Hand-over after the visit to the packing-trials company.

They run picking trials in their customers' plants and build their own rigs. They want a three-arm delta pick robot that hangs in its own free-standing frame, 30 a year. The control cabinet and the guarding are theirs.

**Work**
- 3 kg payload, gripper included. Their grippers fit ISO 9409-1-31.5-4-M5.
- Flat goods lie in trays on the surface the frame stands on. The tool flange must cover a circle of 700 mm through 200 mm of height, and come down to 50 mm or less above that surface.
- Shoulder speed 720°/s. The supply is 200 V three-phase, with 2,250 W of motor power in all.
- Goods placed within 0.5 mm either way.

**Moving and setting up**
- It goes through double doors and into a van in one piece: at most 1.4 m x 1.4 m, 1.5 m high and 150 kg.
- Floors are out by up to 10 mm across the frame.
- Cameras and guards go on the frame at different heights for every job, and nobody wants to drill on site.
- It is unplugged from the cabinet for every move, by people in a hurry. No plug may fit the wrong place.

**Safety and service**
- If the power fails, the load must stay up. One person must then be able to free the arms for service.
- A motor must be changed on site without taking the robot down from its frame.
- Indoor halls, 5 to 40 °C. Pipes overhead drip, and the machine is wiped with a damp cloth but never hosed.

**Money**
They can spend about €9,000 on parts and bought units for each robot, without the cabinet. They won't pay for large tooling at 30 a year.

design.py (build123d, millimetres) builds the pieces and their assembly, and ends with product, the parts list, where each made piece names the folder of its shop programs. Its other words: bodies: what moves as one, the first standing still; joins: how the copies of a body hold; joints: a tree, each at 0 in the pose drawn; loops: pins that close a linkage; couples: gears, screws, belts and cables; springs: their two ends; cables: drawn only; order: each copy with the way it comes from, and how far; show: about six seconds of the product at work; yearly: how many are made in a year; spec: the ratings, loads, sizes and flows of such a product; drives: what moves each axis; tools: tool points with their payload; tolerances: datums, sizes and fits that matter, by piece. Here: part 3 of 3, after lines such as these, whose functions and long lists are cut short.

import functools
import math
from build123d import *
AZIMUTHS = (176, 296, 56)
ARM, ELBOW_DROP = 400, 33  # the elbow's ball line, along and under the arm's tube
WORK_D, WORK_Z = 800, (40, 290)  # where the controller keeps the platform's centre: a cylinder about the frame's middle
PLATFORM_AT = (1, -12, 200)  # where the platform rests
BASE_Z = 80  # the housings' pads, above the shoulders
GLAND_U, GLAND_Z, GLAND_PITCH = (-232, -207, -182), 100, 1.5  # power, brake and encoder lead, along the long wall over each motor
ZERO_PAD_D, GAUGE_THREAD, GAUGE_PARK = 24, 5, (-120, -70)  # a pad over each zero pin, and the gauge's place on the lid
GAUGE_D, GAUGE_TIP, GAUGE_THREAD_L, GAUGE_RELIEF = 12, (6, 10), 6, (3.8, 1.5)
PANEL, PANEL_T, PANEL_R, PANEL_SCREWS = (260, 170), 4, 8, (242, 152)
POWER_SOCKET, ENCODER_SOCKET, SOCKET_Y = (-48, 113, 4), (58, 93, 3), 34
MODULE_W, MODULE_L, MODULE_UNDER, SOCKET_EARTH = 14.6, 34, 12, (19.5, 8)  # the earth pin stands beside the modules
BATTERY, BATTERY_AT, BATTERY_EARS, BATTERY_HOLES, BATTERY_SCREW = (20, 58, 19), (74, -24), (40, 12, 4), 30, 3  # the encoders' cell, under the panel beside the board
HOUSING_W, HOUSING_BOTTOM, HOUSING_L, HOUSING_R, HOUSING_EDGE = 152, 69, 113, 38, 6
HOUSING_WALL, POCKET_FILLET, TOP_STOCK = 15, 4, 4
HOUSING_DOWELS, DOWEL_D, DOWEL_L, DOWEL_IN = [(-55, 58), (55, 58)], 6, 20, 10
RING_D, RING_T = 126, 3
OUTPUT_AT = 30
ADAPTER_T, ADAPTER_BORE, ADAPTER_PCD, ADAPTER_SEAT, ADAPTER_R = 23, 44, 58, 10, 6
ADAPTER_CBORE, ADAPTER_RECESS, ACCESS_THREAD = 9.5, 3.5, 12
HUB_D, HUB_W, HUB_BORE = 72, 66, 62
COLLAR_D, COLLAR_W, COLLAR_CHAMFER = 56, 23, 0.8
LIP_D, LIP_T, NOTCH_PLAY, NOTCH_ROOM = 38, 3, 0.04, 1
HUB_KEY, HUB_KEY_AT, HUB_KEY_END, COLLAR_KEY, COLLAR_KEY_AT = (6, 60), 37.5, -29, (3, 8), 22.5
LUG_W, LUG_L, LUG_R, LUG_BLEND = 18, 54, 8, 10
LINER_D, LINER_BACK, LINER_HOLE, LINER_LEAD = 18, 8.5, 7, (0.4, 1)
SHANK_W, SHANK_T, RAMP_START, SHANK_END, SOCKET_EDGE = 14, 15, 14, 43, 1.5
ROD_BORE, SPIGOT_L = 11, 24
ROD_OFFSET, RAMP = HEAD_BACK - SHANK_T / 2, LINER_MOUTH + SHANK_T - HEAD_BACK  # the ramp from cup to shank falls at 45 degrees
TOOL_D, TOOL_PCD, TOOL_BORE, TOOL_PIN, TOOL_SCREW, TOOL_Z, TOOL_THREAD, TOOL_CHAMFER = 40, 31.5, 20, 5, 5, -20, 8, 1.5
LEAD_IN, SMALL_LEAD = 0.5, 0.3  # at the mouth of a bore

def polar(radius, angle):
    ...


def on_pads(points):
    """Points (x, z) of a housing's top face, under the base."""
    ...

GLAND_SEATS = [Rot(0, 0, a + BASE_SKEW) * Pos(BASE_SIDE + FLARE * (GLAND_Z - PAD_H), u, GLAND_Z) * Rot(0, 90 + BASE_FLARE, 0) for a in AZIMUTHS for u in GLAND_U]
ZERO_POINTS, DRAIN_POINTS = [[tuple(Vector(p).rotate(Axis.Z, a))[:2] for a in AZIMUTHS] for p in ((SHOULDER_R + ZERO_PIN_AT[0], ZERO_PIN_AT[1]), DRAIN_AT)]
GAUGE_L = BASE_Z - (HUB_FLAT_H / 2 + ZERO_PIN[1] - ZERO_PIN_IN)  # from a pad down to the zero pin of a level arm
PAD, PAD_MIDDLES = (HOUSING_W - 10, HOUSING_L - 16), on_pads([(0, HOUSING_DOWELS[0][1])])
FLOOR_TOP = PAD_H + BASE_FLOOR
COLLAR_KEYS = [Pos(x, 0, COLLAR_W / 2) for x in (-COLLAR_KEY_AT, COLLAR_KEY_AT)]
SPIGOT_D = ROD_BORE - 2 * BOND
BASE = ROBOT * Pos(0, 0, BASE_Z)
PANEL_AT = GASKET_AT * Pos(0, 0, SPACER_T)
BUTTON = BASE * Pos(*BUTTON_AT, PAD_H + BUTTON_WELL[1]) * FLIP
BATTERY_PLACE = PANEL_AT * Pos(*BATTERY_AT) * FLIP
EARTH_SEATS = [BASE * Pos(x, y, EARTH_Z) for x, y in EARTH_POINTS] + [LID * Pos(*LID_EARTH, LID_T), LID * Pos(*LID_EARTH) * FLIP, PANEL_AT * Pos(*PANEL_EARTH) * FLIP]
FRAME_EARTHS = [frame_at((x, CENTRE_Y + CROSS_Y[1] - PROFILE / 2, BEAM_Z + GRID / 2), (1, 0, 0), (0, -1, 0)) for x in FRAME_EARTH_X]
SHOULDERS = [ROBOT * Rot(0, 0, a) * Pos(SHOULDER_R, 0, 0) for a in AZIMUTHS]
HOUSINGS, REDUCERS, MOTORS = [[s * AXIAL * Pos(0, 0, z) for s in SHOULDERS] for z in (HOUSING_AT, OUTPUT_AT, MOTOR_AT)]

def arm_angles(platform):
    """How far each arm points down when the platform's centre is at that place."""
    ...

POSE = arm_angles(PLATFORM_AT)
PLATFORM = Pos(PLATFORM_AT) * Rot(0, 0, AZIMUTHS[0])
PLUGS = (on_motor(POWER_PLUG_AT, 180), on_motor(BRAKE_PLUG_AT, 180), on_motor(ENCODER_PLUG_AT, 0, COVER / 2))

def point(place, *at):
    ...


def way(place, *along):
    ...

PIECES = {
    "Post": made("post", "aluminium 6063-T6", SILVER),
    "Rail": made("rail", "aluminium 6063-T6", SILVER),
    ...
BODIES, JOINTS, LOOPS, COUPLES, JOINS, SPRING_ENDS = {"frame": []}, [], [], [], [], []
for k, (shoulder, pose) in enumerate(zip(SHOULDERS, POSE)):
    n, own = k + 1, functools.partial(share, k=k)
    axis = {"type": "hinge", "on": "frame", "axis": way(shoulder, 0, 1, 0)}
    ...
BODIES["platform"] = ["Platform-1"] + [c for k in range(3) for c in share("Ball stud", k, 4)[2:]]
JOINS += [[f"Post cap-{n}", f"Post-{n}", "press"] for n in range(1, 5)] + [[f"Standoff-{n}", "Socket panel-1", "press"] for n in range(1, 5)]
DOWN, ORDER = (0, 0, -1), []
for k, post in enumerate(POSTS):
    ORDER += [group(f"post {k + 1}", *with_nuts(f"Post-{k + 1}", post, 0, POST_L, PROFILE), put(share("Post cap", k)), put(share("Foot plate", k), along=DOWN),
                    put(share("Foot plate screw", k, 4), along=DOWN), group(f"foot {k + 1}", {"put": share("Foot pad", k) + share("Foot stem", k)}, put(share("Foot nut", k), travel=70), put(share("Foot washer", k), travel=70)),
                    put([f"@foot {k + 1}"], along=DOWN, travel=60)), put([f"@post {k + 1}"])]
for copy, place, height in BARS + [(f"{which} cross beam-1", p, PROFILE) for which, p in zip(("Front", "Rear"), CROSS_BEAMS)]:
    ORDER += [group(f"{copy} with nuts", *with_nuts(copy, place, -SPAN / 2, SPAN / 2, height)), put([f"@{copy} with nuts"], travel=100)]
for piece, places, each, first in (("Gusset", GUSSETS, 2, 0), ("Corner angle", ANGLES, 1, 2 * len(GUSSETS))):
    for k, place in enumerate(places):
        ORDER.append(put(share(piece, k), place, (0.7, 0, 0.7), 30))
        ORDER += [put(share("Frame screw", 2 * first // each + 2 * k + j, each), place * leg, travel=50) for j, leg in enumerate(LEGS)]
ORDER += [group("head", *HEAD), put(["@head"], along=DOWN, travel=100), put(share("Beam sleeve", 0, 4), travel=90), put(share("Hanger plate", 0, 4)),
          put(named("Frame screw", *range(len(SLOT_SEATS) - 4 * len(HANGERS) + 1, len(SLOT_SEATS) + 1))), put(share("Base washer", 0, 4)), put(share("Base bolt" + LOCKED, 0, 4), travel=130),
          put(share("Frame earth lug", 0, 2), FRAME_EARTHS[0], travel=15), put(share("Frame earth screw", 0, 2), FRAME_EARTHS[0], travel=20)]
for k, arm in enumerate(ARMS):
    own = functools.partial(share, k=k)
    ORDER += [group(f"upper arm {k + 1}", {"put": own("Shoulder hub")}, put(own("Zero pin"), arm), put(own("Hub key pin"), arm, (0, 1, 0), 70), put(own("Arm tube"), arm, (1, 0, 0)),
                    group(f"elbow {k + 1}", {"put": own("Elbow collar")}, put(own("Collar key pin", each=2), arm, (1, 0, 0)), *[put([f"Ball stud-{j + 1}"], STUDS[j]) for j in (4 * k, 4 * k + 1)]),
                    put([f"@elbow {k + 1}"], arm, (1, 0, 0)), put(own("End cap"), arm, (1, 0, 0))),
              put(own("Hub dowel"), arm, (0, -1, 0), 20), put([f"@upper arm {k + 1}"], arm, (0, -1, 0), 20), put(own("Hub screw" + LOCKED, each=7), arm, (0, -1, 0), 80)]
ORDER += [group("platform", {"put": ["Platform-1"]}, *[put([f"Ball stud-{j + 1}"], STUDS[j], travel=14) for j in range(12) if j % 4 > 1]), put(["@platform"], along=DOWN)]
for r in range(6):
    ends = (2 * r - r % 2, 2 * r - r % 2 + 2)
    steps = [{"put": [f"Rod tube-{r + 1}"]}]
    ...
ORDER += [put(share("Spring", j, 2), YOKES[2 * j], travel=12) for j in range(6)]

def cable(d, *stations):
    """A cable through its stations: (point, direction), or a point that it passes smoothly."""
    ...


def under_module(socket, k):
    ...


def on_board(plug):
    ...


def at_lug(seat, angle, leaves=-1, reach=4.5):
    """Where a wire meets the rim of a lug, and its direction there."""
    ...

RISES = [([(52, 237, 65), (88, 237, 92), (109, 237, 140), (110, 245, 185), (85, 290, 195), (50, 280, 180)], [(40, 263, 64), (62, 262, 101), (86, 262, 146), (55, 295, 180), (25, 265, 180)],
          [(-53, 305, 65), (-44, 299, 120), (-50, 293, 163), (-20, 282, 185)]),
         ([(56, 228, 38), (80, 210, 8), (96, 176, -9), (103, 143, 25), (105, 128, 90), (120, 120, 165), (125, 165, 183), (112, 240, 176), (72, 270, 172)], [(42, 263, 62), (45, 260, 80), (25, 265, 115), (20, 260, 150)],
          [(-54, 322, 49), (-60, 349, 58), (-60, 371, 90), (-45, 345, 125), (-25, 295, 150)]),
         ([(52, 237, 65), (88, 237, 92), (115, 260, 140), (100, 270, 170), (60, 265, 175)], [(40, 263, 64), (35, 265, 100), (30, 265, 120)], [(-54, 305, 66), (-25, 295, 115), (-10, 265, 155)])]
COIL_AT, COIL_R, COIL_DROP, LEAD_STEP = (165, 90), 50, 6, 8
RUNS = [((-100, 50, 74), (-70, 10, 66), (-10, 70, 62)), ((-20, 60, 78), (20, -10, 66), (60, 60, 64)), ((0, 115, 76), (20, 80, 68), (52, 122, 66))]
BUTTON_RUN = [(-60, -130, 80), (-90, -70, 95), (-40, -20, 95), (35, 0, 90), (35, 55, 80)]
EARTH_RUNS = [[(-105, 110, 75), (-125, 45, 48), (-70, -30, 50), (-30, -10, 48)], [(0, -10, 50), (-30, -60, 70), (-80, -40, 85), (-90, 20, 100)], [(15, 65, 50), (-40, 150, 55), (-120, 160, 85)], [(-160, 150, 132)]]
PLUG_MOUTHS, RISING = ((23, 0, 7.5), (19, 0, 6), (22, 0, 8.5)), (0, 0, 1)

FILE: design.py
# Supply, from the control cabinet through the two sockets; its stop button cuts the drives and lets the brakes close.
# Each lead ends in crimp contacts, which pass its gland and click into a keyed module of its own:
#   200 V three-phase, 5.1 A rated and 15 A peak, from one servo drive for each motor, which trips on overload: its module of the power socket, a 4 x 1.0 mm2 cable with the motor's earth, its power plug
#   earth, 2.5 mm2: from the power socket's leading contact to the base's first screw, from its other two to the panel and the lid, from the lid to the frame, and from the frame's second terminal to the site
#   5 V, 0.3 A, and the serial line for each encoder: its module of the encoder socket, a shielded cable, its encoder plug
#   3.6 V, which keeps the encoders' count of turns: the battery under the panel, a 2-core lead, and splices to the battery wires of the three encoder cables, which end under their modules
#   24 V, 0.4 A for each brake, through a contact of its drive that the stop opens: the power socket's fourth module, brake board (J1), J2 to J4, 2 x AWG 22 cables, brake plugs
#   24 V, 1.2 A for the release button on J5, only from the service pack, whose plug takes the cabinet's place and shorts each motor's windings: the same module, J1
CABLES = []
for k, motor in enumerate(MOTORS):
    bay = BASE * Rot(0, 0, AZIMUTHS[k]) * Pos(*COIL_AT)
    for j, d in enumerate((6.5, 4.5, 6)):
        gland = BASE * GLAND_SEATS[3 * k + j]
        coil = [(point(bay, *polar(COIL_R, -90 * q), GLAND_Z - LEAD_STEP * j - COIL_DROP * q), way(bay, *polar(1, -90 * q - 90), -0.08 * (q < 5))) for q in range(6)]
        end = (under_module(POWER_SOCKET, k), on_board(f"J{k + 2}"), under_module(ENCODER_SOCKET, k))[j]
        CABLES.append(cable(d, (point(motor * PLUGS[j], *PLUG_MOUTHS[j]), way(motor * PLUGS[j], 1, 0, 0)), *[point(SHOULDERS[k], *p) for p in RISES[k][j]],
                            *[(point(gland, 0, 0, z), way(gland, *DOWN)) for z in (26, -10)], *coil, point(BASE, *RUNS[k][j]), (end, RISING)))
cell, splice = Vector(point(BATTERY_PLACE, 0, -15, BATTERY[2])), Vector(under_module(ENCODER_SOCKET, 2)) - Vector(0, 11, 0)
CABLES.append(cable(3, (cell, DOWN), (cell + splice) / 2 - Vector(0, 0, 18), (splice, RISING)))
brake_module = under_module(POWER_SOCKET, 3)
CABLES += [cable(4, (brake_module, DOWN), (Vector(brake_module) + Vector(on_board("J1"))) / 2 - Vector(0, 0, 22), (on_board("J1"), RISING)),
           cable(3, (point(BUTTON, 0, 0, -24), RISING), *[point(BASE, *p) for p in BUTTON_RUN], (on_board("J5"), RISING))]
socket_earth = point(PANEL_AT, POWER_SOCKET[0] + SOCKET_EARTH[0] - POWER_SOCKET[1] / 2, SOCKET_Y + SOCKET_EARTH[1], PANEL_T - MODULE_UNDER)
for start, run, end in zip(((socket_earth, DOWN), at_lug(EARTH_SEATS[1], 270, 1), at_lug(EARTH_SEATS[2], 90, 1), at_lug(EARTH_SEATS[3], 90, 1)), EARTH_RUNS,
                           (at_lug(EARTH_SEATS[0], 250), at_lug(EARTH_SEATS[5], 90), at_lug(EARTH_SEATS[4], 270), at_lug(FRAME_EARTHS[0], 0, reach=7.5))):
    CABLES.append({**cable(3.5, start, *[point(BASE, *p) for p in run], end), "finish": "green rubber"})

OVER, LOWERED, PICK_AT, PLACE_AT = WORK_Z[1], WORK_Z[0] + 30, polar(WORK_D / 3, 155), polar(WORK_D / 2 - 30, -20)  # heights and places of the platform in a pick and place cycle
PICK = [((*PLATFORM_AT[:2], OVER), 0.6), ((*PICK_AT, OVER), 0.7), ((*PICK_AT, LOWERED), 0.5), ((*PICK_AT, OVER), 0.5),
        ((*PLACE_AT, OVER), 0.9), ((*PLACE_AT, LOWERED), 0.5), ((*PLACE_AT, OVER), 0.5), (PLATFORM_AT, 0.6)]

product = {
    "name": "Three-arm delta pick robot", "yearly": 30, "pieces": PIECES,
    "bodies": BODIES, "joins": JOINS, "joints": JOINTS, "loops": LOOPS, "couples": COUPLES, "springs": SPRING_ENDS, "cables": CABLES, "order": ORDER,
    "drives": [{"joint": f"shoulder {n}", "by": [f"Motor stator-{n}", f"Motor rotor-{n}"], "rated": 56, "peak": 169, "speed": 720, "brake": True} for n in (1, 2, 3)],  # through 25:1 at 94%
    "tools": [{"on": "Platform-1", "at": point(PLATFORM, 0, 0, TOOL_Z), "payload_kg": 3}],
    "show": [{"move": {f"shoulder {k + 1}": round(a - POSE[k], 1) for k, a in enumerate(arm_angles(at))}, "seconds": seconds} for at, seconds in PICK],
    "tolerances": {
        "Drive housing": {"general": "ISO 2768-mK", "datums": [[0, BASE_Z, HOUSING_L / 3], [RING_D / 2 - 3, 0, 0]], "features": [
            {"at": [0, 0, HOUSING_WALL / 2], "size": "H7", "position": 0.05, "ra": 1.6}, *[{"at": [x, BASE_Z - DOWEL_IN / 2, z], "size": "H7", "position": 0.05} for x, z in HOUSING_DOWELS]]},
        "Base": {"general": "ISO 2768-mK", "datums": [[*PAD_MIDDLES[0], 0]], "features": [
            *[{"at": [x, y, 0], "place": 0.05} for x, y in PAD_MIDDLES[1:] + [(x + ZERO_PAD_D / 4, y) for x, y in ZERO_POINTS]],
            *[{"at": [x, y, FLOOR_TOP / 2], "size": "H7", "position": 0.1} for x, y in on_pads(HOUSING_DOWELS[:1])]]},
        "Zero gauge": {"general": "ISO 2768-fH", "datums": [[GAUGE_D / 2 - 1, 0, 0]], "features": [{"at": [0, 0, GAUGE_L], "place": 0.02}]},
        "Elbow collar": {"general": "ISO 2768-fH", "datums": [[0, LIP_D / 2 + 2, COLLAR_W / 2], [0, -ELBOW_DROP - LUG_W / 2, 0], [LUG_L / 2, -ELBOW_DROP, LUG_W / 3]], "features": [
            {"at": point(k, 0, 0, -LIP_T / 2), "size": "H7", "position": 0.05} for k in COLLAR_KEYS]},
        "Rod socket": {"general": "ISO 2768-fH", "datums": [[SPIGOT_D / 2 + 1, SHANK_END, ROD_OFFSET], [SPIGOT_D / 2, SHANK_END + SPIGOT_L / 2, ROD_OFFSET]], "features": [
            {"at": [0, 0, LINER_BACK - 1], "size": "H7", "position": 0.05}]},
        "Motor adapter": {"general": "ISO 2768-fH", "datums": [[ADAPTER_PCD / 2, ADAPTER_PCD / 4, 0], [0, 0, ADAPTER_SEAT / 2]], "features": [{"at": [0, 0, ADAPTER_T - ADAPTER_RECESS / 2], "size": "H7", "position": 0.03}]},
        "Shoulder hub": {"general": "ISO 2768-mK", "datums": [[0, OUTPUT_AT, 0]], "features": [
            {"at": [0, (OUTPUT_AT + HUB_W / 2) / 2 - LEAD_IN, 0], "size": "H7", "ra": 1.6}, {"at": [HUB_KEY_AT, OUTPUT_AT - 2, 0], "size": "H7", "position": 0.05}]}},
    "spec": {"grams": 135000, "volts": 200, "watts": 2250, "mates": [["Platform-1", f"PCD {TOOL_PCD}"]]},  # the mass is an estimate: about 45 kg of robot and 90 kg of frame
}
